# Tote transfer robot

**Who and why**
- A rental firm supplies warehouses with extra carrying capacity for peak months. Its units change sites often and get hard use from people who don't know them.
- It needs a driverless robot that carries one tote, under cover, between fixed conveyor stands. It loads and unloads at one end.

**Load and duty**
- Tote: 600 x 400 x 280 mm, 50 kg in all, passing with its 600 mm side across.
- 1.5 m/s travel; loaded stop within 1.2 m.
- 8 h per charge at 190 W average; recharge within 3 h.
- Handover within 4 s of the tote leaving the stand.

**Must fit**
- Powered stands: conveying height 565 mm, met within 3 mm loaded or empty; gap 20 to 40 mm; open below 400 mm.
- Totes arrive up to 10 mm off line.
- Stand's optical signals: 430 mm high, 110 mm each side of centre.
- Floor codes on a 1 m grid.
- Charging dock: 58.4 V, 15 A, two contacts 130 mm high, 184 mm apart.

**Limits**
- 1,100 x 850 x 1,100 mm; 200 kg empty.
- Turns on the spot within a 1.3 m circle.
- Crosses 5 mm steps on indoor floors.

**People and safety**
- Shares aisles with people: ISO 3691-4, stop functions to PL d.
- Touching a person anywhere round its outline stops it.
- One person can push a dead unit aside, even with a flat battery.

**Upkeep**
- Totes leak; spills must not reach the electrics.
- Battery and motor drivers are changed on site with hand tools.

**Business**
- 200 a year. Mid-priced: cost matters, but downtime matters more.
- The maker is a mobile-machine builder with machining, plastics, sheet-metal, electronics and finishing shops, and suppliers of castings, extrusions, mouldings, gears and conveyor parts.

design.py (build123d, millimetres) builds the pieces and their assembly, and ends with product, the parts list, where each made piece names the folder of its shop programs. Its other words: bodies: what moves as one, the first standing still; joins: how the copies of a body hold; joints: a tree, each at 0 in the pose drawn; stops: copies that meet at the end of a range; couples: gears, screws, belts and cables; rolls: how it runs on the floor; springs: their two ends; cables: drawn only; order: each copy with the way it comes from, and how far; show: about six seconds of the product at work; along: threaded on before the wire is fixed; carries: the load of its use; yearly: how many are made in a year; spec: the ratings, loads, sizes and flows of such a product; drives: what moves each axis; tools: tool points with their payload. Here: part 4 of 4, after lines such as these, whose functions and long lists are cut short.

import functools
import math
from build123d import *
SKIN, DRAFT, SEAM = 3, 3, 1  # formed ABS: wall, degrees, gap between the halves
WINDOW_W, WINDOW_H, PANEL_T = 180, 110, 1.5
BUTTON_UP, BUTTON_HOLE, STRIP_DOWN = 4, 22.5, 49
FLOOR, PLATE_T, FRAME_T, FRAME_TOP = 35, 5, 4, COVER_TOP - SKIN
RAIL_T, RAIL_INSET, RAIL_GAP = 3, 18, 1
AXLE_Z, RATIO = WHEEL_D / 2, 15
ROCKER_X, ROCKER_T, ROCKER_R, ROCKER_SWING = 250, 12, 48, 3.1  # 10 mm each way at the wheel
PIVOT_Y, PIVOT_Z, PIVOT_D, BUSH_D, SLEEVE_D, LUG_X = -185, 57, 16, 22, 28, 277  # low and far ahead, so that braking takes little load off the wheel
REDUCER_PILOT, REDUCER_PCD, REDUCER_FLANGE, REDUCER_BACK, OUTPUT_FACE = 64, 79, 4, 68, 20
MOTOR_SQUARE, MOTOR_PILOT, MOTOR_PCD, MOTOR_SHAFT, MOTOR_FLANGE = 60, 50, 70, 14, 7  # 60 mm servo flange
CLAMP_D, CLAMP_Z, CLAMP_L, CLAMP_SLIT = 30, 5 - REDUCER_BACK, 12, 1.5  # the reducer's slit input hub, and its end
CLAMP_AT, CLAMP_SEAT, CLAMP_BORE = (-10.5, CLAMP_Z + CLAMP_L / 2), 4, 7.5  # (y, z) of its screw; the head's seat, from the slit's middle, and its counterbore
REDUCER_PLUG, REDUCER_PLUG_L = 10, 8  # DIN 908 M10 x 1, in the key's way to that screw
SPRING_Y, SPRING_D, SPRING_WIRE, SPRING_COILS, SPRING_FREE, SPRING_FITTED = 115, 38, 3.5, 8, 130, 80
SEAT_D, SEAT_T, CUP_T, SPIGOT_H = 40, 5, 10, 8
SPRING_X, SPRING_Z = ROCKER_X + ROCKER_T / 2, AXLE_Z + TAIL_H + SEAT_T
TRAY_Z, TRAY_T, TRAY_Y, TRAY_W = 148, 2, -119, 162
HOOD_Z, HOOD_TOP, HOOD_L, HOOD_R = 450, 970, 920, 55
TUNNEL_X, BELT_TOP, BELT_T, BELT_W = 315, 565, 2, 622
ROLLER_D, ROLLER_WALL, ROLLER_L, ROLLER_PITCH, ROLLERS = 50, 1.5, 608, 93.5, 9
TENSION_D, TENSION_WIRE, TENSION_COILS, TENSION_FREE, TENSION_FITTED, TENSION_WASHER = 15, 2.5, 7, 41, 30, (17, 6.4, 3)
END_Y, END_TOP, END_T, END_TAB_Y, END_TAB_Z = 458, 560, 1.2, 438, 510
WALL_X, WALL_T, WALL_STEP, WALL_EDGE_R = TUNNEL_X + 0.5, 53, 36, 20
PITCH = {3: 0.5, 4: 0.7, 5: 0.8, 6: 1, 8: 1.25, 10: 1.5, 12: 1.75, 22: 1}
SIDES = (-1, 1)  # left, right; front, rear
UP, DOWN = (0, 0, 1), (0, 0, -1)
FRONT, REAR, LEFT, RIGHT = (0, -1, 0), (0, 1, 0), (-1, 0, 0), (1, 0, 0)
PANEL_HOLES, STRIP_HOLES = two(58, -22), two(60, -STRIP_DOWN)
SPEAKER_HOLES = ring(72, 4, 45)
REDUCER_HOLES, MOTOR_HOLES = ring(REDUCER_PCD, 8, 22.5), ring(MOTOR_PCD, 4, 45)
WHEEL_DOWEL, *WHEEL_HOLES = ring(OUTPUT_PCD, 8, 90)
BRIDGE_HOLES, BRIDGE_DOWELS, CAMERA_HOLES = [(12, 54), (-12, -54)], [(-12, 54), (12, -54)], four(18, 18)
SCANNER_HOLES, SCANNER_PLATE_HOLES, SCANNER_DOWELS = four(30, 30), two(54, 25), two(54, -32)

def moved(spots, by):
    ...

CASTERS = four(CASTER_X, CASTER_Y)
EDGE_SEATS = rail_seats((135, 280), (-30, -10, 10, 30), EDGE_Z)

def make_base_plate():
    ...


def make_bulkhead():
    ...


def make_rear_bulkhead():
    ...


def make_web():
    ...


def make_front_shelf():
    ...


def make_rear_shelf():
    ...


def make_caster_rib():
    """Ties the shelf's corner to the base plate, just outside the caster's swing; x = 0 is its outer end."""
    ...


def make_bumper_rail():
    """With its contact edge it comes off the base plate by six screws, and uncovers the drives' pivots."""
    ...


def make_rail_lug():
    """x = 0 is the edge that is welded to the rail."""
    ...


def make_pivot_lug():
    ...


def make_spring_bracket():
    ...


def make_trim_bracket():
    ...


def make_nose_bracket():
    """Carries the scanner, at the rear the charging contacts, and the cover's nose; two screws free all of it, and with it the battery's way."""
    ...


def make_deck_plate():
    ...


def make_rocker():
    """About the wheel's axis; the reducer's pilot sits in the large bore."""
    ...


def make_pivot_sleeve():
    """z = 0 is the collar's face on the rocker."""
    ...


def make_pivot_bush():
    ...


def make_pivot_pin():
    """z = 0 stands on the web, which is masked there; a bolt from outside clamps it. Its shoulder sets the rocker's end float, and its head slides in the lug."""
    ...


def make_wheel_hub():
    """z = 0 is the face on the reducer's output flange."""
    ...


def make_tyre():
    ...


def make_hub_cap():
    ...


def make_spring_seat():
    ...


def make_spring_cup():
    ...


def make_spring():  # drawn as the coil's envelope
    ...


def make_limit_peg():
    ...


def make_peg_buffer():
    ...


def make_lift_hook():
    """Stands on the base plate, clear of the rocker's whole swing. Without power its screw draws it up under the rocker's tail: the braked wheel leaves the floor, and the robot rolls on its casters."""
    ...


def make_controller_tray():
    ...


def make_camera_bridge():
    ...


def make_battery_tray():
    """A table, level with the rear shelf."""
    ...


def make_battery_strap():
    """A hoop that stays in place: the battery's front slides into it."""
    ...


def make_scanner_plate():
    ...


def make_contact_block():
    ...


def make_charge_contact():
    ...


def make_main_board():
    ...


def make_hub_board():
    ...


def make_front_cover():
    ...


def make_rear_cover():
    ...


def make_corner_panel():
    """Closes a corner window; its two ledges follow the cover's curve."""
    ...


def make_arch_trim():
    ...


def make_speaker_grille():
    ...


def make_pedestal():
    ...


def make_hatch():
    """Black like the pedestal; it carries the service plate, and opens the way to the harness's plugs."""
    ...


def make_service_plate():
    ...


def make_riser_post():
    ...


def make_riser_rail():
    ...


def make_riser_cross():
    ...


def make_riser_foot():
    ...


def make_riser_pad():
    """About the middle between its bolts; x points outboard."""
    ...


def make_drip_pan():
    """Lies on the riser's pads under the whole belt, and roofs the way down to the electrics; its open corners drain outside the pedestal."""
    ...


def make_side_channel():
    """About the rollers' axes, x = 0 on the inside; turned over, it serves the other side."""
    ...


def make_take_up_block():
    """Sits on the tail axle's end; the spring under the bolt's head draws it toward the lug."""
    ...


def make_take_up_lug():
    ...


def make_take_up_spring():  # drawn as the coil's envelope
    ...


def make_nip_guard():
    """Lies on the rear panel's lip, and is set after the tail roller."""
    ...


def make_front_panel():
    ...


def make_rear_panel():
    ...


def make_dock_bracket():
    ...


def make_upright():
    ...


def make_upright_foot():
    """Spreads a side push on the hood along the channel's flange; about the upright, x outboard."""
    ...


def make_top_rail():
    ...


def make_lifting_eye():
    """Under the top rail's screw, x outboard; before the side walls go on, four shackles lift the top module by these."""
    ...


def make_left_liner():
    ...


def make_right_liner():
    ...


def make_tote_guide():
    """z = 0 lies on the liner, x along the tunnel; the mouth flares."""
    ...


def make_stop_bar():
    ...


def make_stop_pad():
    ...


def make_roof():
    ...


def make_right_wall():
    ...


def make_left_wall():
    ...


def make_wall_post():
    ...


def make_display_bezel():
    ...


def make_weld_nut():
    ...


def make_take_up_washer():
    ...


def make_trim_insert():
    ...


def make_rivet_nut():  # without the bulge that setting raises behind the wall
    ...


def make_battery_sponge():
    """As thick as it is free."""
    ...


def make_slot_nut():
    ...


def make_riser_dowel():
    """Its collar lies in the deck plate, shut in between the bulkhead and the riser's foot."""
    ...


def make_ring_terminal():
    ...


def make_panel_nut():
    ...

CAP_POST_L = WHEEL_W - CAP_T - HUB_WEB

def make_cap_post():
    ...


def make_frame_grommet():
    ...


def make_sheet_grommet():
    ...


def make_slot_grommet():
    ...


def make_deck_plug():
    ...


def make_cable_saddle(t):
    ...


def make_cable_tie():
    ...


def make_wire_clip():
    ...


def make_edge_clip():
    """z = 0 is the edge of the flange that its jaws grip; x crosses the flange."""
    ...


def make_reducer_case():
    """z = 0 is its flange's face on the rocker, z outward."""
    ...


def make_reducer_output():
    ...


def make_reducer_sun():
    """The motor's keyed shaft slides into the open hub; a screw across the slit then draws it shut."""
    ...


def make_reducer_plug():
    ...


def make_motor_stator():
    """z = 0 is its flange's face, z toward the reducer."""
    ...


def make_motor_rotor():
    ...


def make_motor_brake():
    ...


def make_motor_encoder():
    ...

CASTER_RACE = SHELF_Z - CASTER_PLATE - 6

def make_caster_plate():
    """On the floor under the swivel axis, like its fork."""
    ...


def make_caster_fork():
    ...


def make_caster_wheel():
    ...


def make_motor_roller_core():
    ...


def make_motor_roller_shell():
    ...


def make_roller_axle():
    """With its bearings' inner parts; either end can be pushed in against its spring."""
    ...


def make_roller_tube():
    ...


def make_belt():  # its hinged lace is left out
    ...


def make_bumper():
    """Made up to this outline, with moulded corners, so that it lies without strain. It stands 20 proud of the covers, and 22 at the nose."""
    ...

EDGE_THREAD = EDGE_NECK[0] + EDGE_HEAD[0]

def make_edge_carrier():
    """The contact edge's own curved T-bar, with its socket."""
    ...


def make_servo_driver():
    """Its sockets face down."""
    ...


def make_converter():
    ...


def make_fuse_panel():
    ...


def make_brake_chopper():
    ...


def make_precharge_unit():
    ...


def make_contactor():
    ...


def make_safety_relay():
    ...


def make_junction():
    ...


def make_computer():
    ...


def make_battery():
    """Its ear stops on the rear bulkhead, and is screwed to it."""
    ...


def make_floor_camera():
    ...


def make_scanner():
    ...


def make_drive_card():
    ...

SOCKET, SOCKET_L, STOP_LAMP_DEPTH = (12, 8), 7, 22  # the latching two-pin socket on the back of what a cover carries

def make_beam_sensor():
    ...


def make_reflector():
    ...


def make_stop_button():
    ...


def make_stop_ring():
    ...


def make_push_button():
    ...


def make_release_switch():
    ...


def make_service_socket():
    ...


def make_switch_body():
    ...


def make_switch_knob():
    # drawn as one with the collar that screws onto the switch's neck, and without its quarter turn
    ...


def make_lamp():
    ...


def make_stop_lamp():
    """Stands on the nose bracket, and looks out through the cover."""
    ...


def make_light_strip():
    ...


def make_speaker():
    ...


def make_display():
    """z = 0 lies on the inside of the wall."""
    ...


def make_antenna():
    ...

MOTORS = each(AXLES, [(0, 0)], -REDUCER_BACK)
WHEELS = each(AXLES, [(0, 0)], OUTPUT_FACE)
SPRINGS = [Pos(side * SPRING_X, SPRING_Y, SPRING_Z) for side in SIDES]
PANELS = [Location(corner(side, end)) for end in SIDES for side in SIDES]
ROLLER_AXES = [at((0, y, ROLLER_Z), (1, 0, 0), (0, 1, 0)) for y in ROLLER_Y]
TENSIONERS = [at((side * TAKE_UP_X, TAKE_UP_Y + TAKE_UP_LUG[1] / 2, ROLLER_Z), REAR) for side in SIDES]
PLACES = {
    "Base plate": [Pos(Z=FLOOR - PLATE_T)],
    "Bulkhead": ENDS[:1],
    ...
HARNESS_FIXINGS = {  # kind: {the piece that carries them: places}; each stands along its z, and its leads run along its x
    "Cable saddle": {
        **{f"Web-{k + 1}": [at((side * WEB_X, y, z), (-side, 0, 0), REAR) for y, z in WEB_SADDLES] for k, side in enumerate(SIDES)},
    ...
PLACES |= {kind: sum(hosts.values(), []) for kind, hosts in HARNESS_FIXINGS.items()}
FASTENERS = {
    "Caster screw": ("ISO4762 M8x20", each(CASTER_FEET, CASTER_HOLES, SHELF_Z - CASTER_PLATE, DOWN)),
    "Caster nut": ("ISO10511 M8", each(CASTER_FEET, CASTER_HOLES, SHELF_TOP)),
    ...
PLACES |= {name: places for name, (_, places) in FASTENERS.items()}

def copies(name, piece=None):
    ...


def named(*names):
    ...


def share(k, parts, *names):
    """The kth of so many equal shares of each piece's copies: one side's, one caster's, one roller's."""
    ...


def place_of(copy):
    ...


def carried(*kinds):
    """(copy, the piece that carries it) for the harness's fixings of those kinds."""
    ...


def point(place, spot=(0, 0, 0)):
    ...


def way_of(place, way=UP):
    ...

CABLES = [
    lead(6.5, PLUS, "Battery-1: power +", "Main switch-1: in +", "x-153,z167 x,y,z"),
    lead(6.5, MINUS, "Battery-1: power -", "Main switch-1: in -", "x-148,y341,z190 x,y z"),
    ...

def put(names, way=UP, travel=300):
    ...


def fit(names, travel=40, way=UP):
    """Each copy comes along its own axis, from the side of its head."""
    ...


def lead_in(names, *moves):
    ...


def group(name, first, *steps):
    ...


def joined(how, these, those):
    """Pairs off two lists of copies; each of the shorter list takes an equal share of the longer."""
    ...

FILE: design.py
def made(material, finish, *names):
    return {name: {"folder": name.lower().replace(" ", "_").replace("-", "_"), "material": material, "finish": finish} for name in names}


def bought(what, finish, grams, material=None, threads=None):
    return {"bought": what, "finish": finish, "grams": grams} | ({"material": material} if material else {}) | ({"threads": threads} if threads else {})


def threads(d, spots, start, end, male=False, pitch=None):
    return [{"male": male, "d": d, "pitch": pitch or PITCH[d], "from": [x, y, start], "to": [x, y, end]} for x, y in spots]


def cross_thread(d, pitch, start, end):
    """Along x, on the axis of the reducer's clamp screw."""
    return [{"male": False, "d": d, "pitch": pitch, "from": [start, *CLAMP_AT], "to": [end, *CLAMP_AT]}]


BLUE, PALE, BLACK, FRAME_GREY = "#1246a6 paint", "#d9d8dc paint", "#18181a paint", "#2e3033 paint"
MOTOR = "brushless servo motor 60 mm 48 V 400 W 1.27 N m 3000 rpm with 24 V brake and 2500-line encoder"
REDUCER = "planetary wheel reducer size 64, 15:1, 40 N m rated, 64 N m peak, sealed flange output on tapered roller bearings, 2400 N radial, 100 N m tilting"
CASTER = "swivel caster 75 mm polyurethane 100 kg"
MOTOR_ROLLER = "brushless motor roller 50 mm 24 V 50 W, 20:1, lagged with polyurethane, with Hall sensors and a spring-applied brake of 9 N m"
ROLLER = "conveyor roller 50 x 1.5 x 608, zinc-plated steel, sealed 6002 bearings, sprung 11 mm hexagon axle, 100 kg"
SWITCH = "rotary battery switch two-pole 80 V 63 A"
EDGE = "safety contact edge 38 x 47, 24 V, 3 mm to switch and 13 mm of overtravel, made up to the outline by its maker: two moulded R89 corners, sealed ends, curved aluminium T-bar with M4 threads, M8 socket"
AXIS, NECK = [(0, 0)], threads(22, [(0, 0)], 0, -14, True)

PIECES = {
    **made("mild steel S235", FRAME_GREY, "Base plate", "Bulkhead", "Rear bulkhead", "Web", "Front shelf", "Rear shelf", "Caster rib", "Bumper rail", "Rail lug", "Pivot lug", "Spring bracket", "Trim bracket"),
    **made("mild steel S235", FRAME_GREY, "Riser foot", "Riser post", "Riser cross", "Riser rail", "Riser pad"),
    **made("mild steel S235", BLACK, "Deck plate", "Nose bracket", "Side channel", "Take-up lug"),
    **made("mild steel S235", "zinc steel", "Rocker", "Lift hook", "Camera bridge", "Take-up block", "Upright foot", "Lifting eye"),
    **made("free-cutting steel 11SMnPb30", "zinc steel", "Pivot sleeve", "Spring seat", "Spring cup", "Limit peg"),
    **made("steel DC01", "zinc steel", "Controller tray", "Battery tray", "Battery strap"),
    **made("steel DC01", BLACK, "Corner panel", "Speaker grille", "Left liner", "Right liner", "Stop bar", "Nip guard"),
    **made("steel DC01", "#c4c6cb paint", "Front panel", "Rear panel"),
    **made("steel DC01", "#6b6d70 paint", "Dock bracket", "Service plate"),
    **made("alloy steel 42CrMo4", "steel", "Pivot pin"),
    **made("steel C45", "blackened steel", "Wheel hub"),
    **made("phosphor bronze", "bronze", "Pivot bush"),
    **made("spring steel", "blackened steel", "Spring", "Take-up spring"),
    **made("copper", "silver", "Charge contact"),
    **made("aluminium 5052-H32", "aluminium", "Drip pan"),
    **made("aluminium 5052-H32", PALE, "Roof"),
    **made("aluminium 5052-H32", BLUE, "Display bezel"),
    **made("aluminium 6061-T6", "aluminium", "Scanner plate"),
    **made("aluminium 6063-T6", "aluminium", "Upright", "Top rail"),
    **made("ABS", BLUE, "Front cover", "Rear cover", "Left wall", "Right wall"),
    **made("ABS", "#141416 plastic", "Pedestal", "Hatch", "Arch trim", "Hub cap", "Wall post"),
    **made("acetal (POM)", "black plastic", "Contact block"),
    **made("HDPE", "#77787a plastic", "Tote guide"),
    **made("TPU", "#1c1c1c plastic", "Tyre"),  # 92 Shore A, injection moulded onto the hub
    **made("rubber NR", "black rubber", "Peg buffer", "Stop pad"),
    **made("FR4", "green", "Main board", "Hub board"),
    **{name: {"bought": designation} for name, (designation, _) in FASTENERS.items()},
    "Weld nut": bought("weld nut DIN 929 M8", "steel", 6, "mild steel S235", threads(8, AXIS, -1, 6.5)),
    "Trim insert": bought("flanged knurled brass insert M4 for plastics", "brass", 1.2, "brass", threads(4, AXIS, -1.5, SKIN - 0.2)),
    "Block washer": bought("large washer ISO 7093 M4", "zinc steel", 0.8, "steel"),
    "Roof washer": bought("large washer ISO 7093 M5", "zinc steel", 1.2, "steel"),
    "Riser dowel": bought("collared locating pin 8 m6 x 30, hardened, with a tapered nose", "steel", 13, "steel"),
    "Rivet nut": bought("flush rivet nut M4", "zinc steel", 1.2, "steel", threads(4, AXIS, 0, 10)),
    "Battery sponge": bought("self-adhesive EPDM sponge tape 30 x 6", "black rubber", 2, "foam"),
    "Slot nut": bought("T-slot nut M5 with spring ball, slot 6", "zinc steel", 3, "steel", threads(5, AXIS, -0.5, -5)),
    "Panel nut": bought("panel nut M22 x 1", "zinc steel", 5, "steel", threads(22, AXIS, 0, 4)),
    "Cap post": bought("hexagon spacer M5 x 29, male and female", "zinc steel", 12, "steel", threads(5, AXIS, 0, -8, True) + threads(5, AXIS, CAP_POST_L, CAP_POST_L - 10)),
    "Ring terminal": bought("insulated crimp ring terminal M8, 4 mm2", "tin", 4, "copper"),
    "Frame grommet": bought("grommet 32 x 4", "black rubber", 3, "rubber"),
    "Sheet grommet": bought("grommet 12 x 1.5", "black rubber", 1, "rubber"),
    "Slot grommet": bought("oval grommet 106 x 24 x 4", "black rubber", 8, "rubber"),
    "Deck plug": bought("blanking grommet 20 x 4", "black rubber", 3, "rubber"),
    "Cable saddle": bought("locking wire saddle 26 x 18 with an arrowhead for a 6.3 hole in 4 mm plate", "black plastic", 1.8, "PA6"),
    "Tray saddle": bought("locking wire saddle 26 x 18 with an arrowhead for a 6.3 hole in 2 mm sheet", "black plastic", 1.8, "PA6"),
    "Cable tie": bought("cable tie with an arrowhead for a 6.3 hole in 4 mm plate", "black plastic", 1, "PA6"),
    "Wire clip": bought("self-adhesive locking wire clip 16 x 10", "black plastic", 1.4, "PA6"),
    "Edge clip": bought("edge clip for 3 mm sheet, with a wire loop 16 x 10", "black plastic", 1.4, "PA6"),
    "Take-up washer": bought("thick washer DIN 7349 M6", "zinc steel", 4.5, "steel"),
    "Reducer case": bought(REDUCER, "aluminium", 900, "steel", threads(5, MOTOR_HOLES, -REDUCER_BACK, 12 - REDUCER_BACK) + cross_thread(REDUCER_PLUG, 1, MOTOR_SQUARE / 2, MOTOR_SQUARE / 2 - REDUCER_PLUG_L - 2)),
    "Reducer output": bought(REDUCER, "steel", 600, "steel", threads(5, WHEEL_HOLES, OUTPUT_FACE, OUTPUT_FACE - 10)),
    "Reducer sun": bought(REDUCER, "steel", 130, "steel", cross_thread(4, PITCH[4], -CLAMP_SLIT / 2, -9)),
    "Reducer plug": bought("screw plug DIN 908 M10 x 1 with a captive seal", "zinc steel", 7, "steel", threads(REDUCER_PLUG, AXIS, 0, -REDUCER_PLUG_L, True, 1)),
    "Motor stator": bought(MOTOR, "black paint", 950, "aluminium"),
    "Motor rotor": bought(MOTOR, "steel", 430, "steel"),
    "Motor brake": bought(MOTOR, "dark grey paint", 420, "steel"),
    "Motor encoder": bought(MOTOR, "#b0251c plastic", 90, "PC"),
    "Caster plate": bought(CASTER, "zinc steel", 260, "steel"),
    "Caster fork": bought(CASTER, "zinc steel", 200, "steel"),
    "Caster wheel": bought(CASTER, "#262626 plastic", 220, "TPU"),
    "Motor roller core": bought(MOTOR_ROLLER, "steel", 2400, "steel", threads(12, AXIS, -TUNNEL_X, -TUNNEL_X - 13, True) + threads(12, AXIS, TUNNEL_X, TUNNEL_X + 13, True)),
    "Motor roller shell": bought(MOTOR_ROLLER, "#303032 rubber", 1300, "steel"),
    "Roller tube": bought(ROLLER, "zinc steel", 1180, "steel"),
    "Roller axle": bought(ROLLER, "zinc steel", 580, "steel"),
    "Belt": bought("conveyor belt, PVC on fabric, 622 x 2 x 1659, with two K6 guide ribs, cut to length and laced", "#2a2a29 rubber", 2470, "rubber"),
    "Bumper": bought(EDGE, "#151515 rubber", 1200, "rubber EPDM"),
    "Edge carrier": bought(EDGE, "aluminium", 350, "aluminium", [{"male": False, "d": 4, "pitch": PITCH[4], "from": point(seat, (0, 0, -RAIL_T)), "to": point(seat, (0, 0, -RAIL_T - EDGE_THREAD))} for seat in EDGE_SEATS]),
    "Servo driver": bought("servo driver 48 V 15 A, 36 A peak, CAN, IP54, with two-channel safe torque off, encoder loop-through, and a brake output on a 24 V input of its own", "#30343a paint", 380, "aluminium"),
    "Converter": bought("DC converter 48 V to 24 V 150 W", "aluminium", 300, "aluminium"),
    "Fuse panel": bought("fuse panel 80 V, 40 A main fuse and six ways on two buses", "black plastic", 240, "PA6-GF30 V0"),
    "Brake chopper": bought("brake chopper 62 V with its resistor, 50 W steady, 800 W for 2 s", "aluminium", 330, "aluminium"),
    "Precharge unit": bought("precharge relay 80 V with a 33 ohm 25 W resistor, 24 V coil", "#3a3d42 plastic", 70, "PA6-GF30 V0"),
    "Contactor": bought("DC contactor 80 V 100 A, 24 V coil, with mirror contact", "#d8d8d0 plastic", 200, "PA6-GF30 V0"),
    "Safety relay": bought("safety controller 24 V 7 W, category 3 PL d, sixteen dual inputs, two encoder inputs for safe speed and speed difference, twenty output channels and a force-guided relay pair", "#e8c400 plastic", 520, "PC V0"),
    "Computer": bought("fanless navigation computer 12 V 15 W with Wi-Fi and inertial unit", "#3b3f45 paint", 850, "aluminium"),
    "Battery": bought("lithium iron phosphate battery 48 V 32 Ah with 50 A fuse, protection board, thermistor, shunt and charge contactor", "#34508a paint", 18000, "steel"),
    "Junction": bought("feed-through block for five keyed plug pairs: 24 V 8 A, CAN, two stop circuits, antenna", "#3a3d42 plastic", 180, "PA6-GF30 V0"),
    "Floor camera": bought("floor code camera with ring light 24 V 4 W", "black paint", 160, "aluminium", threads(3, CAMERA_HOLES, 0, 7)),
    "Scanner": bought("safety laser scanner 24 V 6 W, four field sets on two pairs of inputs", "#202020 plastic", 500, "PC", threads(4, SCANNER_HOLES, 0, 9)),
    "Drive card": bought("motor roller drive card 24 V 4 A with NPN inputs, a PNP fault output and a brake output", "#3a3d42 plastic", 90, "ABS V0"),
    "Beam sensor": bought("photoelectric sensor 24 V, red light, PNP output", "#8a1a1a plastic", 12, "PC"),
    "Beam emitter": bought("through-beam emitter 24 V, red light, two wires, in the photoelectric sensor's housing", "#8a1a1a plastic", 12, "PC"),
    "Reflector": bought("self-adhesive prism reflector 35 x 35", "#f0305a plastic", 8, "acrylic"),
    "Stop button": bought("emergency stop button 22 mm, two break contacts 24 V", "#b8281c plastic", 45, "PC", NECK),
    "Stop ring": bought("yellow ring for a stop button, 45 mm", "#dca028 plastic", 2, "PC"),
    "Push button": bought("push button 22 mm 24 V", "#2c2c2c plastic", 30, "PC", NECK),
    "Release switch": bought("key switch 22 mm 24 V, two maintained positions, two contacts", "#2c2c2c plastic", 45, "PC", NECK),
    "Service socket": bought("RJ45 panel socket 22 mm", "#2c2c2c plastic", 20, "PC", NECK),
    "Main switch": bought(SWITCH, "dark grey plastic", 170, "PA6-GF30 V0", threads(22, AXIS, -PANEL_T, 7, True)),
    "Main switch knob": bought(SWITCH, "black plastic", 20, "PA6", threads(22, AXIS, 0, 8)),
    "Lamp": bought("LED marker lamp 24 V 1 W, blue, with two-pin socket", "#7fa8ff plastic", 12, "PC"),
    "Stop lamp": bought("LED indicator lamp M12 24 V 0.5 W, red", "#f0403a plastic", 8, "PC", threads(12, AXIS, 0, -STOP_LAMP_DEPTH, True)),
    "Light strip": bought("LED light bar 24 V 2 W, white", "#d0d0d4 plastic", 30, "PC", threads(3, moved(STRIP_HOLES, (0, STRIP_DOWN)), 0, 7)),
    "Speaker": bought("speaker 50 mm 8 ohm 3 W with two-pin socket", "black paint", 70, "steel", threads(3, SPEAKER_HOLES, 0, -4)),
    "Display": bought("serial touchscreen 6 inch 24 V 3 W", "#15202e plastic", 210, "PC"),
    "Antenna": bought("Wi-Fi puck antenna with M12 stud", "#55565a plastic", 25, "PC", threads(12, AXIS, 0, -12, True)),
}
for name in ("Panel screw", "Deck screw", "Trim screw", "Hub cap screw", "Speaker screw", "Liner screw", "Wall screw", "Guard screw", "Cover screw", "Hatch screw"):
    PIECES[name]["finish"] = "blackened steel"

X_AXIS, HANDS = [1, 0, 0], ("left", "right")
CASTER_NAMES = [f"{end} {hand} caster" for end in ("front", "rear") for hand in HANDS]
CARRIERS = ROLLERS - 1
BODIES, JOINTS, COUPLES = {"frame": []}, [], []
for k, (side, hand) in enumerate(zip(SIDES, HANDS)):
    BODIES[f"{hand} rocker"] = share(k, 2, "Rocker", "Pivot sleeve", "Pivot bush", "Spring seat", "Reducer case", "Reducer plug", "Reducer screw", "Motor stator", "Motor brake", "Motor encoder", "Motor screw")
    BODIES[f"{hand} wheel"] = share(k, 2, "Reducer output", "Wheel hub", "Tyre", "Wheel dowel", "Wheel screw", "Cap post", "Hub cap", "Hub cap screw")
    BODIES[f"{hand} rotor"] = share(k, 2, "Motor rotor", "Reducer sun", "Clamp screw")
    JOINTS += [
        {"name": f"{hand} rocker", "type": "hinge", "on": "frame", "moves": f"{hand} rocker", "at": [side * SPRING_X, PIVOT_Y, PIVOT_Z], "axis": X_AXIS, "range": [-ROCKER_SWING, ROCKER_SWING]},
        {"name": f"{hand} wheel", "type": "hinge", "on": f"{hand} rocker", "moves": f"{hand} wheel", "at": point(WHEELS[k]), "axis": X_AXIS},
        {"name": f"{hand} rotor", "type": "hinge", "on": f"{hand} rocker", "moves": f"{hand} rotor", "at": point(MOTORS[k]), "axis": X_AXIS},
    ]
    COUPLES += [{"follows": f"{hand} rotor", "drive": f"{hand} wheel", "ratio": RATIO, "between": share(k, 2, "Reducer sun", "Reducer output"), "unit": True}]
for k, caster in enumerate(CASTER_NAMES):
    BODIES[f"{caster} fork"], BODIES[caster] = share(k, 4, "Caster fork"), share(k, 4, "Caster wheel")
    JOINTS += [
        {"name": f"{caster} swivel", "type": "hinge", "on": "frame", "moves": f"{caster} fork", "at": [*CASTERS[k], CASTER_RACE], "axis": list(UP)},
        {"name": caster, "type": "hinge", "on": f"{caster} fork", "moves": caster, "at": point(PLACES["Caster wheel"][k]), "axis": X_AXIS},
    ]
for k, roller in enumerate(["belt drive"] + [f"roller {n + 1}" for n in range(CARRIERS)]):
    BODIES[roller] = [f"Roller tube-{k}"] if k else ["Motor roller shell-1"]
    JOINTS += [{"name": roller, "type": "hinge", "on": "frame", "moves": roller, "at": point(ROLLER_AXES[k]), "axis": X_AXIS}]
    COUPLES += [{"follows": roller, "drive": "belt drive", "between": [f"Roller tube-{k}", "Motor roller shell-1"], "belt": "Belt-1"}] if k else []

BULKHEADS = named("Bulkhead", "Rear bulkhead")
JOINS = [
    *joined("weld", BULKHEADS + named("Web", "Front shelf", "Rear shelf", "Caster rib", "Pivot lug", "Trim bracket"), named("Base plate")),  # MIG fillets
    *[[web, plate, "weld"] for web in named("Web") for plate in BULKHEADS],
    *joined("weld", named("Front shelf", "Rear shelf"), BULKHEADS),
    *joined("weld", named("Caster rib"), named("Front shelf", "Rear shelf")),  # through the casters' openings in the base plate
    *joined("weld", named("Rail lug"), named("Bumper rail")),
    *joined("weld", named("Pivot lug"), ["Bulkhead-1"]),
    *joined("weld", named("Spring bracket"), named("Web")),
    *joined("weld", named("Spring bracket"), ["Rear bulkhead-1"]),
    *joined("weld", named("Weld nut")[:6], named("Web")),  # projection welds
    *joined("weld", named("Weld nut")[6:], named("Riser foot")),
    *joined("weld", named("Riser post"), named("Riser foot")),  # MIG, in a jig
    *joined("weld", named("Riser post"), named("Riser cross")),
    *joined("weld", named("Riser pad"), named("Riser cross")),
    *[[rail, cross, "weld"] for rail in named("Riser rail") for cross in named("Riser cross")],
    *joined("weld", named("Take-up lug"), named("Side channel")),
    *joined("press", named("Pivot sleeve"), named("Rocker")),
    *joined("press", named("Pivot bush"), named("Pivot sleeve")),
    *joined("press", named("Spring seat"), named("Rocker")),
    *joined("clamp", named("Motor rotor"), named("Reducer sun")),  # keyed; the slit hub's screw takes 4 N m, so that no force goes through the bearings of motor or reducer
    *joined("press", named("Wheel dowel"), named("Reducer output")),  # all dowels: m6 in H7, with retaining compound
    *joined("overmould", named("Tyre"), named("Wheel hub")),
    *joined("press", named("Charge contact"), named("Contact block")),
    *joined("crimp", named("Rivet nut"), named("Riser cross")),
    *joined("glue", named("Battery sponge"), named("Battery strap")),
    *joined("glue", named("Peg buffer"), named("Limit peg")),
    *joined("press", named("Bridge dowel"), named("Base plate")),
    *joined("press", named("Scanner dowel"), named("Nose bracket")),
    *joined("press", named("Riser dowel"), BULKHEADS),
    *joined("press", named("Tray nut", "Computer nut") + named("Standoff")[:6], named("Controller tray")),  # self-clinching, like the next nine
    *joined("press", named("Standoff")[6:] + named("Sensor stud")[:6] + named("Card stud"), named("Left liner")),
    *joined("press", named("Sensor stud")[6:], named("Dock bracket")),
    *joined("press", named("Guide nut"), named("Left liner", "Right liner")),
    *joined("press", named("Tab nut"), named("Front panel", "Rear panel") * 2),
    *joined("press", named("Dock nut"), named("Front panel")),
    *joined("press", named("Guard nut"), named("Rear panel")),
    *joined("press", named("Roof nut"), named("Roof")),
    *joined("press", named("Stop nut"), named("Stop bar")),
    *joined("press", named("Bezel stud"), named("Display bezel")),
    *joined("press", named("Trim insert"), ["Front cover-1"] * 2 + ["Rear cover-1"] * 2 + ["Pedestal-1"] * 4),  # knurled, and set with heat like the next
    *joined("press", named("Wall insert"), named("Wall post")),
    *[[copy, host, how] for kind, how in (("Cable saddle", "snap"), ("Tray saddle", "snap"), ("Cable tie", "snap"), ("Wire clip", "glue"), ("Edge clip", "clamp")) for copy, host in carried(kind)],
    *joined("glue", named("Lamp"), ["Front cover-1"] * 2 + ["Display bezel-1"]),  # silicone, which a blade cuts when a lamp is changed
    *joined("glue", named("Wall post"), named("Left wall", "Right wall")),  # solvent cement, in their seats
    *joined("glue", named("Reflector"), named("Right liner")),
    *joined("glue", named("Stop pad"), named("Stop bar")),
]


def harness_fixings(*hosts, travel=12):
    return fit([copy for copy, host in carried(*HARNESS_FIXINGS) if host.rpartition("-")[0] in hosts or host in hosts], travel)


def drive_unit(k):
    """Built on the bench, brought in from the side over the pivot lug, pinned and sprung; its bolts are all worked from outside."""
    side, hand, mine = SIDES[k], HANDS[k], functools.partial(share, k, 2)
    out, inward = (side, 0, 0), (-side, 0, 0)
    return [
        *group(f"{hand} wheel", mine("Wheel hub"), [{"put": mine("Tyre"), "in_place": "poured"}]),  # moulded on
        *group(f"{hand} drive", mine("Rocker"), put(mine("Pivot sleeve"), inward, 40), fit(mine("Pivot bush"), 30), put(mine("Spring seat"), UP, 30),
               put(mine("Reducer case", "Reducer output", "Reducer sun"), inward, 40), fit(mine("Reducer screw")),
               put(mine("Motor stator", "Motor rotor", "Motor brake", "Motor encoder"), inward, 50), fit(mine("Motor screw"), 120), fit(mine("Clamp screw")), fit(mine("Reducer plug"), 20),
               fit(mine("Wheel dowel")), put(f"@{hand} wheel", out, 40), fit(mine("Wheel screw"), 60), fit(mine("Cap post"), 60), fit(mine("Hub cap")), fit(mine("Hub cap screw"))),
        *[step for peg, buffer, bolt in zip(mine("Limit peg"), mine("Peg buffer"), mine("Peg screw")) for step in group(peg + " with buffer", peg, fit([buffer]), fit([bolt], 80))],
        *lead_in("@" + mine("Limit peg")[0] + " with buffer", (side * 15, 0, 0), (0, 0, 50), (side * 120, 0, 0)),
        *lead_in(f"@{hand} drive", (0, 0, 44), (side * 45, 0, 0), (0, 0, 14), (side * 275, 0, 0)),
        *fit(mine("Pivot pin"), 120), *fit(mine("Pivot screw"), 120), *put("@" + mine("Limit peg")[1] + " with buffer", out, 120),
        *group(f"{hand} spring", mine("Spring"), fit(mine("Spring cup"))),
        *lead_in(f"@{hand} spring", (0, 0, SPIGOT_H + 1), (side * 100, 0, 0)),  # held at its fitted length by a spring clamp until the bolt is in
        *group(f"{hand} preload", mine("Preload bolt"), put(mine("Preload nut"), DOWN, 40)), *put(f"@{hand} preload", UP, 60),
        *put(mine("Lift hook"), out, 130), *put(mine("Lift nut"), out, 80), *fit(mine("Lift screw"), 90),
    ]


def bumper(k):
    mine, way = functools.partial(share, k, 2), (0, SIDES[k], 0)
    steps = put(mine("Rail lug"), UP, 50), put(mine("Bumper", "Edge carrier"), way, 400), fit(mine("Edge screw"))
    return group(f"bumper {k + 1}", mine("Bumper rail"), *steps) + put(f"@bumper {k + 1}", way, 400) + fit(mine("Lug screw"), 240)


def nose(k, *steps):
    mine, way = functools.partial(share, k, 2), (0, SIDES[k], 0)
    return [
        *group(f"scanner {k + 1}", mine("Scanner plate"), put(mine("Scanner"), UP, 20), fit(mine("Scanner screw"))),
        *group(f"nose {k + 1}", mine("Nose bracket"), put(mine("Scanner dowel"), UP, 20), fit(named("Frame grommet")[-4:][2 * k:2 * k + 2], 12),
               lead_in(f"@scanner {k + 1}", (0, 0, 8), (0, SIDES[k] * 120, 0)), fit(mine("Scanner plate screw"), 120), *steps),
        *put(f"@nose {k + 1}", way, 160), *fit(mine("Nose screw"), 120),
    ]


def charging_contact(k):
    mine = functools.partial(share, k, 2)
    steps = fit(mine("Charge contact"), 70), fit(mine("Ring terminal"), 20), fit(mine("Contact washer")), fit(mine("Contact screw"))
    return group(f"charging contact {k + 1}", mine("Contact block"), *steps) + put(f"@charging contact {k + 1}", REAR, 100)


def corner_panel(k, *steps):
    return group(f"corner {k + 1}", f"Corner panel-{k + 1}", *steps) + put(f"@corner {k + 1}", way_of(PANELS[k]), 100)


def channel(k):
    mine = functools.partial(share, k, 2)
    return group(f"{HANDS[k]} channel", mine("Side channel"), put(mine("Take-up lug"), (SIDES[k], 0, 0), 40), put(mine("Upright foot"), UP, 20), fit(mine("Foot screw"), 25),
                 put(mine("Upright"), UP, 20), fit(mine("Upright screw"), 25), harness_fixings(*mine("Side channel")))


def hood_side(k):
    side, hand, mine = SIDES[k], HANDS[k], functools.partial(share, k, 2)
    liner_name = f"{hand.title()} liner-1"
    return [
        *put(named("Slot nut")[4 * k:4 * k + 2], UP, 320), *put(named("Slot nut")[4 * k + 2:4 * k + 4], UP, 120),
        *put(mine("Top rail"), UP, 40), *fit(mine("Lifting eye")), *fit(mine("Rail screw")),
        *group(f"{hand} liner", liner_name, fit(mine("Guide nut"), 10), fit(named("Standoff")[6:] + named("Sensor stud")[:6] + named("Card stud"), 25, DOWN) if side < 0 else fit(named("Reflector"), 20)),
        *lead_in(f"@{hand} liner", (-side * 30, 0, 0), (0, 0, 420)), *fit(mine("Liner screw")), *harness_fixings(liner_name),
        *lead_in(mine("Tote guide"), (-side * 30, 0, 0), (0, 0, 420)), *fit(mine("Guide screw")),
    ]


def at_the_mouths(name):
    """Driven across the tunnel, just inside its open ends."""
    return [step for screw in named(name) for x, y, _ in [point(place_of(screw))] for step in lead_in(screw, (math.copysign(40, -x), 0, 0), (0, math.copysign(120, y), 0))]


def wall(k, *steps):
    hand, mine = HANDS[k], functools.partial(share, k, 2)
    inward = (-SIDES[k], 0, 0)
    return group(f"{hand} wall", f"{hand.title()} wall-1", put(mine("Wall post"), inward, 60), fit(mine("Wall insert")), *steps) + put(f"@{hand} wall", (SIDES[k], 0, 0), 100)


CONVEYOR = [
    *fit("Drip pan", 50), *fit("Pan screw"), *channel(0), *channel(1),
    # the carrier rollers lie in a comb while the channels close on their axles; later each comes out alone, by its sprung axle
    *group("conveyor", "@left channel", *[put(share(k, CARRIERS, "Roller tube", "Roller axle"), RIGHT, 40) for k in range(CARRIERS)],
           put("@right channel", RIGHT, 40), put("Take-up block-1", LEFT, 40), put("Take-up block-2", RIGHT, 40)),
    *put("@conveyor", UP, 50), *fit("Channel bolt"), *fit("Channel nut", 20),
    # the motor roller slides into its slots from the front, and comes out the same way, with the belt unlaced and the front panel off
    *put(named("Motor roller core", "Motor roller shell"), FRONT, 100), *fit("Roller nut"), {"put": ["Belt-1"], "in_place": "threaded"},
    *fit("Take-up spring", 50), *fit("Take-up washer"), *fit("Take-up bolt", 90),
    *group("docking sensors", "Dock bracket-1", fit(named("Sensor stud")[6:], 25, DOWN), fit(named("Beam emitter") + named("Beam sensor")[3:], 40, DOWN), fit(named("Sensor nut")[6:])),
    *group("front panel", "Front panel-1", fit([nut for nut in named("Tab nut") if point(place_of(nut))[1] < 0], 10), fit("Dock nut", 10), fit(named("Sheet grommet")[1:], 12), put("@docking sensors", DOWN, 30), fit("Dock screw"),
           harness_fixings("Front panel")),
    *put("@front panel", FRONT, 480),
    *group("rear panel", "Rear panel-1", fit([nut for nut in named("Tab nut") if point(place_of(nut))[1] > 0], 10), fit("Guard nut", 10), fit(named("Stop ring")[2:]), fit(named("Stop button")[2:], 60), fit(named("Panel nut")[5:], 60),
           harness_fixings("Rear panel")),
    *put("@rear panel", REAR, 480), *fit("Tab screw"), *fit("Belly screw", 20), *fit("Nip guard"), *fit("Guard screw"),
]
HOOD = [
    *hood_side(0), *hood_side(1),
    *group("tote stop", "Stop bar-1", fit("Stop nut", 10), fit("Stop pad")), *put("@tote stop", REAR, 60), *fit("Stop screw"),
    *fit(named("Beam sensor")[:3], 40, DOWN), *fit(named("Sensor nut")[:6]), *fit(named("Hub board", "Drive card")), *fit(named("Board screw")[6:] + named("Card nut")),
    *fit(["Sheet grommet-1"], 12, DOWN),
    *group("roof", "Roof-1", fit("Roof nut", 10), fit("Antenna"), fit("Antenna nut")), *put("@roof", UP, 100), *fit("Roof washer"), *fit("Roof screw"),
]
SIDE_WALLS = [
    *group("bezel", "Display bezel-1", fit("Bezel stud", 20, DOWN), fit(["Lamp-3"], 20)),
    *wall(0, put("@bezel", LEFT, 30), put("Display-1", RIGHT, 70), fit("Display nut")), *wall(1), *at_the_mouths("Wall screw"),
]
ORDER = [
    # the welded frame
    {"put": ["Base plate-1"]}, *[step for k in (0, 1) for step in group(f"web {k + 1}", f"Web-{k + 1}", fit(named("Weld nut")[3 * k:3 * k + 3])) + put(f"@web {k + 1}")], *put(BULKHEADS),
    *put(named("Pivot lug", "Caster rib")), *put("Spring bracket-1", LEFT, 120), *put("Spring bracket-2", RIGHT, 120),
    *put("Front shelf-1", FRONT, 260), *put("Rear shelf-1", REAR, 260), *put(share(0, 2, "Trim bracket"), LEFT, 60), *put(share(1, 2, "Trim bracket"), RIGHT, 60),
    *put(named("Bridge dowel", "Riser dowel")), *fit(named("Frame grommet")[:-4], 12), *fit("Slot grommet", 12),
    *harness_fixings("Bulkhead"),
    # casters, drives and bumpers
    *[step for k in range(4) for step in put(share(k, 4, "Caster plate", "Caster fork", "Caster wheel"), DOWN, 110)], *fit("Caster screw", 110), *fit("Caster nut", 20),
    *drive_unit(0), *drive_unit(1), *bumper(0), *bumper(1),
    # electrics
    *fit(named("Fuse panel", "Brake chopper"), 60), *fit("Fuse screw", 60),
    *group("camera", "Camera bridge-1", put("Floor camera-1", UP, 30), fit("Camera screw")), *put("@camera"), *fit("Bridge screw"),
    *put("Battery tray-1"), *group("strap", "Battery strap-1", fit("Battery sponge", 20, DOWN)), *put("@strap"), *fit("Strap washer"), *fit("Strap screw"),
    *group("controller", "Controller tray-1", fit("Tray nut", 10), fit("Computer nut", 10), fit(named("Standoff")[:6], 15, DOWN), put(named("Main board", "Computer"), UP, 60), fit(named("Board screw")[:6]), fit("Computer screw", 60),
           harness_fixings("Controller tray")),
    *lead_in("@controller", (0, 10, 0), (0, 0, 300)), *fit("Tray screw"), *harness_fixings("Web"), *fit(named("Servo driver", "Converter"), 60), *fit("Unit screw", 60),
    *lead_in(named("Contactor", "Safety relay", "Precharge unit"), (0, 0, 20), (0, -40, 0), (0, 0, 200)), *fit("Shelf screw"), *harness_fixings("Front shelf", "Rear shelf", travel=160),
    *nose(0, fit("Stop lamp"), fit("Lamp nut", 25)),
    # corner panels, deck and pedestal
    *[step for k in (0, 1) for step in corner_panel(k, fit(share(k, 2, "Light strip")), fit(share(k, 2, "Strip screw")), fit([f"Stop ring-{k + 1}"]), fit([f"Stop button-{k + 1}"], 60), fit([f"Panel nut-{k + 1}"], 60))],
    *corner_panel(2, fit("Main switch", 30, DOWN), fit("Main switch knob")), *corner_panel(3, fit("Release switch", 60), fit(["Panel nut-3"], 60)), *fit("Panel screw"),
    *put("Deck plate-1", UP, 50), *fit("Deck screw"), *fit("Deck plug", 12),
    *group("pedestal", "Pedestal-1", fit(named("Trim insert")[4:], 10, DOWN)), *put("@pedestal", UP, 50), *fit("Pedestal screw"),
    # the top module is built aside without its side walls, lowered by its four eyes onto the tapered pins, and bolted from below, through the holes in base plate and shelves
    *group("riser", named("Riser foot"), fit(named("Weld nut")[6:]), put(named("Riser post"), UP, 20), put(named("Riser cross"), UP, 20), put(named("Riser rail", "Riser pad"), UP, 50), fit("Rivet nut", 20, DOWN)),
    *group("top module", "@riser", fit("Junction", 20), fit("Junction screw"), harness_fixings("Riser post", "Riser cross", "Riser rail"), CONVEYOR, HOOD),
    *put("@top module", UP, 220), *fit("Riser screw", FRAME_TOP), *SIDE_WALLS,
    # the battery slides in from the rear, and the rear nose closes its way
    *put("Battery-1", REAR, 460), *fit("Battery screw", 240),
    *nose(1, charging_contact(0), charging_contact(1), fit("Block washer"), fit("Block screw", 80), harness_fixings("Nose bracket")),
    # hatch and covers go on last, and come off first
    *group("hatch", "Hatch-1", fit("Service plate"), fit(named("Push button", "Service socket"), 60), fit(named("Panel nut")[3:5], 50)), *put("@hatch", FRONT, 80), *fit("Hatch screw"),

    *group("front cover", "Front cover-1", fit(named("Trim insert")[:2], 10, DOWN), fit(named("Lamp")[:2], 20)), *lead_in("@front cover", (0, 0, 14), (0, -HOOD_L / 2 - 20, 0)),
    *group("rear cover", "Rear cover-1", fit(named("Trim insert")[2:4], 10, DOWN), fit("Speaker", 30, DOWN), fit("Speaker grille"), fit("Speaker screw")), *lead_in("@rear cover", (0, 0, 110), (0, HOOD_L / 2 + 20, 0)),
    *[step for screw in named("Cover screw") for x, y, _ in [point(place_of(screw))] for step in lead_in(screw, (0, 0, 20), (x, y, 0))], *fit("Arch trim"), *fit("Trim screw"),
]

WHEEL_RATED, WHEEL_PEAK = 17, 51  # N m: 1.27 and 3.8 at the motor, 15:1, 90%
BELT_RUN = round(math.degrees((END_Y + 200) / (ROLLER_D / 2)))  # the motor roller's turn that brings a tote to the middle of the deck

if __name__ == "__main__":
    assembly = Compound(children=[
        *copies("Base plate", make_base_plate()),  # Base plate
        *copies("Bulkhead", make_bulkhead()),  # Bulkhead
        *copies("Rear bulkhead", make_rear_bulkhead()),  # Rear bulkhead
        *copies("Web", make_web()),  # Web
        *copies("Front shelf", make_front_shelf()),  # Front shelf
        *copies("Rear shelf", make_rear_shelf()),  # Rear shelf
        *copies("Caster rib", make_caster_rib()),  # Caster rib
        *copies("Bumper rail", make_bumper_rail()),  # Bumper rail
        *copies("Rail lug", make_rail_lug()),  # Rail lug
        *copies("Pivot lug", make_pivot_lug()),  # Pivot lug
        *copies("Spring bracket", make_spring_bracket()),  # Spring bracket
        *copies("Trim bracket", make_trim_bracket()),  # Trim bracket
        *copies("Weld nut", make_weld_nut()),  # Weld nut
        *copies("Frame grommet", make_frame_grommet()),  # Frame grommet
        *copies("Slot grommet", make_slot_grommet()),  # Slot grommet
        *copies("Caster plate", make_caster_plate()),  # Caster plate
        *copies("Caster fork", make_caster_fork()),  # Caster fork
        *copies("Caster wheel", make_caster_wheel()),  # Caster wheel
        *copies("Rocker", make_rocker()),  # Rocker
        *copies("Pivot sleeve", make_pivot_sleeve()),  # Pivot sleeve
        *copies("Pivot bush", make_pivot_bush()),  # Pivot bush
        *copies("Pivot pin", make_pivot_pin()),  # Pivot pin
        *copies("Reducer case", make_reducer_case()),  # Reducer case
        *copies("Reducer output", make_reducer_output()),  # Reducer output
        *copies("Reducer sun", make_reducer_sun()),  # Reducer sun
        *copies("Reducer plug", make_reducer_plug()),  # Reducer plug
        *copies("Motor stator", make_motor_stator()),  # Motor stator
        *copies("Motor rotor", make_motor_rotor()),  # Motor rotor
        *copies("Motor brake", make_motor_brake()),  # Motor brake
        *copies("Motor encoder", make_motor_encoder()),  # Motor encoder
        *copies("Wheel hub", make_wheel_hub()),  # Wheel hub
        *copies("Tyre", make_tyre()),  # Tyre
        *copies("Cap post", make_cap_post()),  # Cap post
        *copies("Hub cap", make_hub_cap()),  # Hub cap
        *copies("Spring seat", make_spring_seat()),  # Spring seat
        *copies("Spring", make_spring()),  # Spring
        *copies("Spring cup", make_spring_cup()),  # Spring cup
        *copies("Limit peg", make_limit_peg()),  # Limit peg
        *copies("Peg buffer", make_peg_buffer()),  # Peg buffer
        *copies("Lift hook", make_lift_hook()),  # Lift hook
        *copies("Servo driver", make_servo_driver()),  # Servo driver
        *copies("Converter", make_converter()),  # Converter
        *copies("Fuse panel", make_fuse_panel()),  # Fuse panel
        *copies("Brake chopper", make_brake_chopper()),  # Brake chopper
        *copies("Camera bridge", make_camera_bridge()),  # Camera bridge
        *copies("Floor camera", make_floor_camera()),  # Floor camera
        *copies("Battery tray", make_battery_tray()),  # Battery tray
        *copies("Battery", make_battery()),  # Battery
        *copies("Battery strap", make_battery_strap()),  # Battery strap
        *copies("Battery sponge", make_battery_sponge()),  # Battery sponge
        *copies("Controller tray", make_controller_tray()),  # Controller tray
        *copies("Main board", make_main_board()),  # Main board
        *copies("Computer", make_computer()),  # Computer
        *copies("Contactor", make_contactor()),  # Contactor
        *copies("Safety relay", make_safety_relay()),  # Safety relay
        *copies("Precharge unit", make_precharge_unit()),  # Precharge unit
        *copies("Scanner plate", make_scanner_plate()),  # Scanner plate
        *copies("Scanner", make_scanner()),  # Scanner
        *copies("Contact block", make_contact_block()),  # Contact block
        *copies("Charge contact", make_charge_contact()),  # Charge contact
        *copies("Ring terminal", make_ring_terminal()),  # Ring terminal
        *copies("Nose bracket", make_nose_bracket()),  # Nose bracket
        *copies("Stop lamp", make_stop_lamp()),  # Stop lamp
        *copies("Corner panel", make_corner_panel()),  # Corner panel
        *copies("Light strip", make_light_strip()),  # Light strip
        *copies("Stop ring", make_stop_ring()),  # Stop ring
        *copies("Stop button", make_stop_button()),  # Stop button
        *copies("Main switch", make_switch_body()),  # Main switch
        *copies("Main switch knob", make_switch_knob()),  # Main switch knob
        *copies("Release switch", make_release_switch()),  # Release switch
        *copies("Push button", make_push_button()),  # Push button
        *copies("Service socket", make_service_socket()),  # Service socket
        *copies("Panel nut", make_panel_nut()),  # Panel nut
        *copies("Bumper", make_bumper()),  # Bumper
        *copies("Edge carrier", make_edge_carrier()),  # Edge carrier
        *copies("Deck plate", make_deck_plate()),  # Deck plate
        *copies("Deck plug", make_deck_plug()),  # Deck plug
        *copies("Front cover", make_front_cover()),  # Front cover
        *copies("Rear cover", make_rear_cover()),  # Rear cover
        *copies("Lamp", make_lamp()),  # Lamp
        *copies("Speaker", make_speaker()),  # Speaker
        *copies("Speaker grille", make_speaker_grille()),  # Speaker grille
        *copies("Trim insert", make_trim_insert()),  # Trim insert
        *copies("Arch trim", make_arch_trim()),  # Arch trim
        *copies("Pedestal", make_pedestal()),  # Pedestal
        *copies("Hatch", make_hatch()),  # Hatch
        *copies("Service plate", make_service_plate()),  # Service plate
        *copies("Riser dowel", make_riser_dowel()),  # Riser dowel
        *copies("Riser foot", make_riser_foot()),  # Riser foot
        *copies("Riser post", make_riser_post()),  # Riser post
        *copies("Riser cross", make_riser_cross()),  # Riser cross
        *copies("Riser rail", make_riser_rail()),  # Riser rail
        *copies("Riser pad", make_riser_pad()),  # Riser pad
        *copies("Rivet nut", make_rivet_nut()),  # Rivet nut
        *copies("Junction", make_junction()),  # Junction
        *copies("Drip pan", make_drip_pan()),  # Drip pan
        *copies("Side channel", make_side_channel()),  # Side channel
        *copies("Take-up lug", make_take_up_lug()),  # Take-up lug
        *copies("Take-up block", make_take_up_block()),  # Take-up block
        *copies("Take-up spring", make_take_up_spring()),  # Take-up spring
        *copies("Take-up washer", make_take_up_washer()),  # Take-up washer
        *copies("Motor roller core", make_motor_roller_core()),  # Motor roller core
        *copies("Motor roller shell", make_motor_roller_shell()),  # Motor roller shell
        *copies("Roller tube", make_roller_tube()),  # Roller tube
        *copies("Roller axle", make_roller_axle()),  # Roller axle
        *copies("Belt", make_belt()),  # Belt
        *copies("Front panel", make_front_panel()),  # Front panel
        *copies("Rear panel", make_rear_panel()),  # Rear panel
        *copies("Nip guard", make_nip_guard()),  # Nip guard
        *copies("Dock bracket", make_dock_bracket()),  # Dock bracket
        *copies("Beam sensor", make_beam_sensor()),  # Beam sensor
        *copies("Beam emitter", make_beam_sensor()),  # Beam emitter
        *copies("Upright foot", make_upright_foot()),  # Upright foot
        *copies("Upright", make_upright()),  # Upright
        *copies("Top rail", make_top_rail()),  # Top rail
        *copies("Slot nut", make_slot_nut()),  # Slot nut
        *copies("Lifting eye", make_lifting_eye()),  # Lifting eye
        *copies("Left liner", make_left_liner()),  # Left liner
        *copies("Right liner", make_right_liner()),  # Right liner
        *copies("Tote guide", make_tote_guide()),  # Tote guide
        *copies("Reflector", make_reflector()),  # Reflector
        *copies("Hub board", make_hub_board()),  # Hub board
        *copies("Drive card", make_drive_card()),  # Drive card
        *copies("Sheet grommet", make_sheet_grommet()),  # Sheet grommet
        *copies("Stop bar", make_stop_bar()),  # Stop bar
        *copies("Stop pad", make_stop_pad()),  # Stop pad
        *copies("Roof", make_roof()),  # Roof
        *copies("Antenna", make_antenna()),  # Antenna
        *copies("Left wall", make_left_wall()),  # Left wall
        *copies("Right wall", make_right_wall()),  # Right wall
        *copies("Wall post", make_wall_post()),  # Wall post
        *copies("Display bezel", make_display_bezel()),  # Display bezel
        *copies("Display", make_display()),  # Display
        *copies("Cable saddle", make_cable_saddle(FRAME_T)),  # Cable saddle
        *copies("Tray saddle", make_cable_saddle(TRAY_T)),  # Tray saddle
        *copies("Cable tie", make_cable_tie()),  # Cable tie
        *copies("Wire clip", make_wire_clip()),  # Wire clip
        *copies("Edge clip", make_edge_clip()),  # Edge clip
        *copies("Caster screw"),  # Caster screw
        *copies("Caster nut"),  # Caster nut
        *copies("Reducer screw"),  # Reducer screw
        *copies("Motor screw"),  # Motor screw
        *copies("Clamp screw"),  # Clamp screw
        *copies("Wheel dowel"),  # Wheel dowel
        *copies("Wheel screw"),  # Wheel screw
        *copies("Hub cap screw"),  # Hub cap screw
        *copies("Pivot screw"),  # Pivot screw
        *copies("Peg screw"),  # Peg screw
        *copies("Preload bolt"),  # Preload bolt
        *copies("Preload nut"),  # Preload nut
        *copies("Lift screw"),  # Lift screw
        *copies("Lift nut"),  # Lift nut
        *copies("Edge screw"),  # Edge screw
        *copies("Lug screw"),  # Lug screw
        *copies("Fuse screw"),  # Fuse screw
        *copies("Unit screw"),  # Unit screw
        *copies("Bridge dowel"),  # Bridge dowel
        *copies("Bridge screw"),  # Bridge screw
        *copies("Camera screw"),  # Camera screw
        *copies("Strap washer"),  # Strap washer
        *copies("Strap screw"),  # Strap screw
        *copies("Battery screw"),  # Battery screw
        *copies("Tray nut"),  # Tray nut
        *copies("Tray screw"),  # Tray screw
        *copies("Standoff"),  # Standoff
        *copies("Board screw"),  # Board screw
        *copies("Computer nut"),  # Computer nut
        *copies("Computer screw"),  # Computer screw
        *copies("Shelf screw"),  # Shelf screw
        *copies("Scanner dowel"),  # Scanner dowel
        *copies("Scanner screw"),  # Scanner screw
        *copies("Scanner plate screw"),  # Scanner plate screw
        *copies("Contact washer"),  # Contact washer
        *copies("Contact screw"),  # Contact screw
        *copies("Block washer"),  # Block washer
        *copies("Block screw"),  # Block screw
        *copies("Nose screw"),  # Nose screw
        *copies("Lamp nut"),  # Lamp nut
        *copies("Strip screw"),  # Strip screw
        *copies("Panel screw"),  # Panel screw
        *copies("Deck screw"),  # Deck screw
        *copies("Cover screw"),  # Cover screw
        *copies("Speaker screw"),  # Speaker screw
        *copies("Trim screw"),  # Trim screw
        *copies("Pedestal screw"),  # Pedestal screw
        *copies("Hatch screw"),  # Hatch screw
        *copies("Junction screw"),  # Junction screw
        *copies("Riser screw"),  # Riser screw
        *copies("Pan screw"),  # Pan screw
        *copies("Foot screw"),  # Foot screw
        *copies("Upright screw"),  # Upright screw
        *copies("Roller nut"),  # Roller nut
        *copies("Take-up bolt"),  # Take-up bolt
        *copies("Channel bolt"),  # Channel bolt
        *copies("Channel nut"),  # Channel nut
        *copies("Tab nut"),  # Tab nut
        *copies("Tab screw"),  # Tab screw
        *copies("Guard nut"),  # Guard nut
        *copies("Guard screw"),  # Guard screw
        *copies("Belly screw"),  # Belly screw
        *copies("Dock nut"),  # Dock nut
        *copies("Dock screw"),  # Dock screw
        *copies("Sensor stud"),  # Sensor stud
        *copies("Sensor nut"),  # Sensor nut
        *copies("Rail screw"),  # Rail screw
        *copies("Liner screw"),  # Liner screw
        *copies("Guide nut"),  # Guide nut
        *copies("Guide screw"),  # Guide screw
        *copies("Card stud"),  # Card stud
        *copies("Card nut"),  # Card nut
        *copies("Stop nut"),  # Stop nut
        *copies("Stop screw"),  # Stop screw
        *copies("Roof nut"),  # Roof nut
        *copies("Roof washer"),  # Roof washer
        *copies("Roof screw"),  # Roof screw
        *copies("Antenna nut"),  # Antenna nut
        *copies("Wall insert"),  # Wall insert
        *copies("Wall screw"),  # Wall screw
        *copies("Bezel stud"),  # Bezel stud
        *copies("Display nut"),  # Display nut
    ])

product = {
    "name": "Tote transfer robot",
    "yearly": 200,
    "pieces": PIECES,
    "bodies": BODIES,
    "joins": JOINS,
    "joints": JOINTS,
    "couples": COUPLES,
    "stops": [{"joint": f"{hand} rocker", "at": way * ROCKER_SWING, "between": [f"Rocker-{k + 1}", f"Peg buffer-{2 * k + n + 1}"]} for k, hand in enumerate(HANDS) for n, way in enumerate(SIDES)],
    "springs": [{"copy": f"Spring-{k + 1}", "from": ["frame", point(SPRINGS[k], (0, 0, SPRING_FITTED))], "to": [f"{hand} rocker", point(SPRINGS[k])]} for k, hand in enumerate(HANDS)]
    + [{"copy": copy, "from": ["frame", point(place)], "to": ["frame", point(place, (0, 0, TENSION_FITTED))]} for copy, place in zip(named("Take-up spring"), TENSIONERS)],
    "rolls": {"along": list(FRONT), "wheels": [[f"{hand} wheel", f"Tyre-{k + 1}"] for k, hand in enumerate(HANDS)] + [[caster, f"Caster wheel-{k + 1}"] for k, caster in enumerate(CASTER_NAMES)]},
    "drives": [
        *[{"joint": f"{hand} wheel", "by": share(k, 2, "Motor stator", "Motor rotor"), "rated": WHEEL_RATED, "peak": WHEEL_PEAK, "speed": 1200, "brake": True} for k, hand in enumerate(HANDS)],
        {"joint": "belt drive", "by": ["Motor roller core-1", "Motor roller shell-1"], "rated": 2.5, "peak": 5, "speed": 690, "brake": True},
    ],
    "tools": [{"on": "Belt-1", "at": [0, 0, BELT_TOP], "payload_kg": 50}],
    "carries": [{"on": [f"Roller tube-{k}" for k in (3, 4, 5)], "newtons": 490}],  # the tote stands on the belt, over three rollers at least
    "cables": CABLES,
    "order": ORDER,
    "show": [
        {"light": True, "seconds": 0.3},
        {"move": {"roll": 600}, "seconds": 1.5},
        {"move": {"belt drive": -BELT_RUN}, "seconds": 2, "steady": True},
        {"move": {"left rocker": ROCKER_SWING, "right rocker": ROCKER_SWING}, "seconds": 0.4},
        {"move": {"left rocker": 0, "right rocker": 0}, "seconds": 0.4},
        {"move": {f"{caster} swivel": 180 for caster in CASTER_NAMES}, "seconds": 0.6},
        {"move": {"roll": 0}, "seconds": 1.5},
    ],
    "spec": {"grams": 150000, "size": [2 * (WALL_X + WALL_T), 980, 980], "volts": 48, "watts": 190, "run_hours": 8},
}
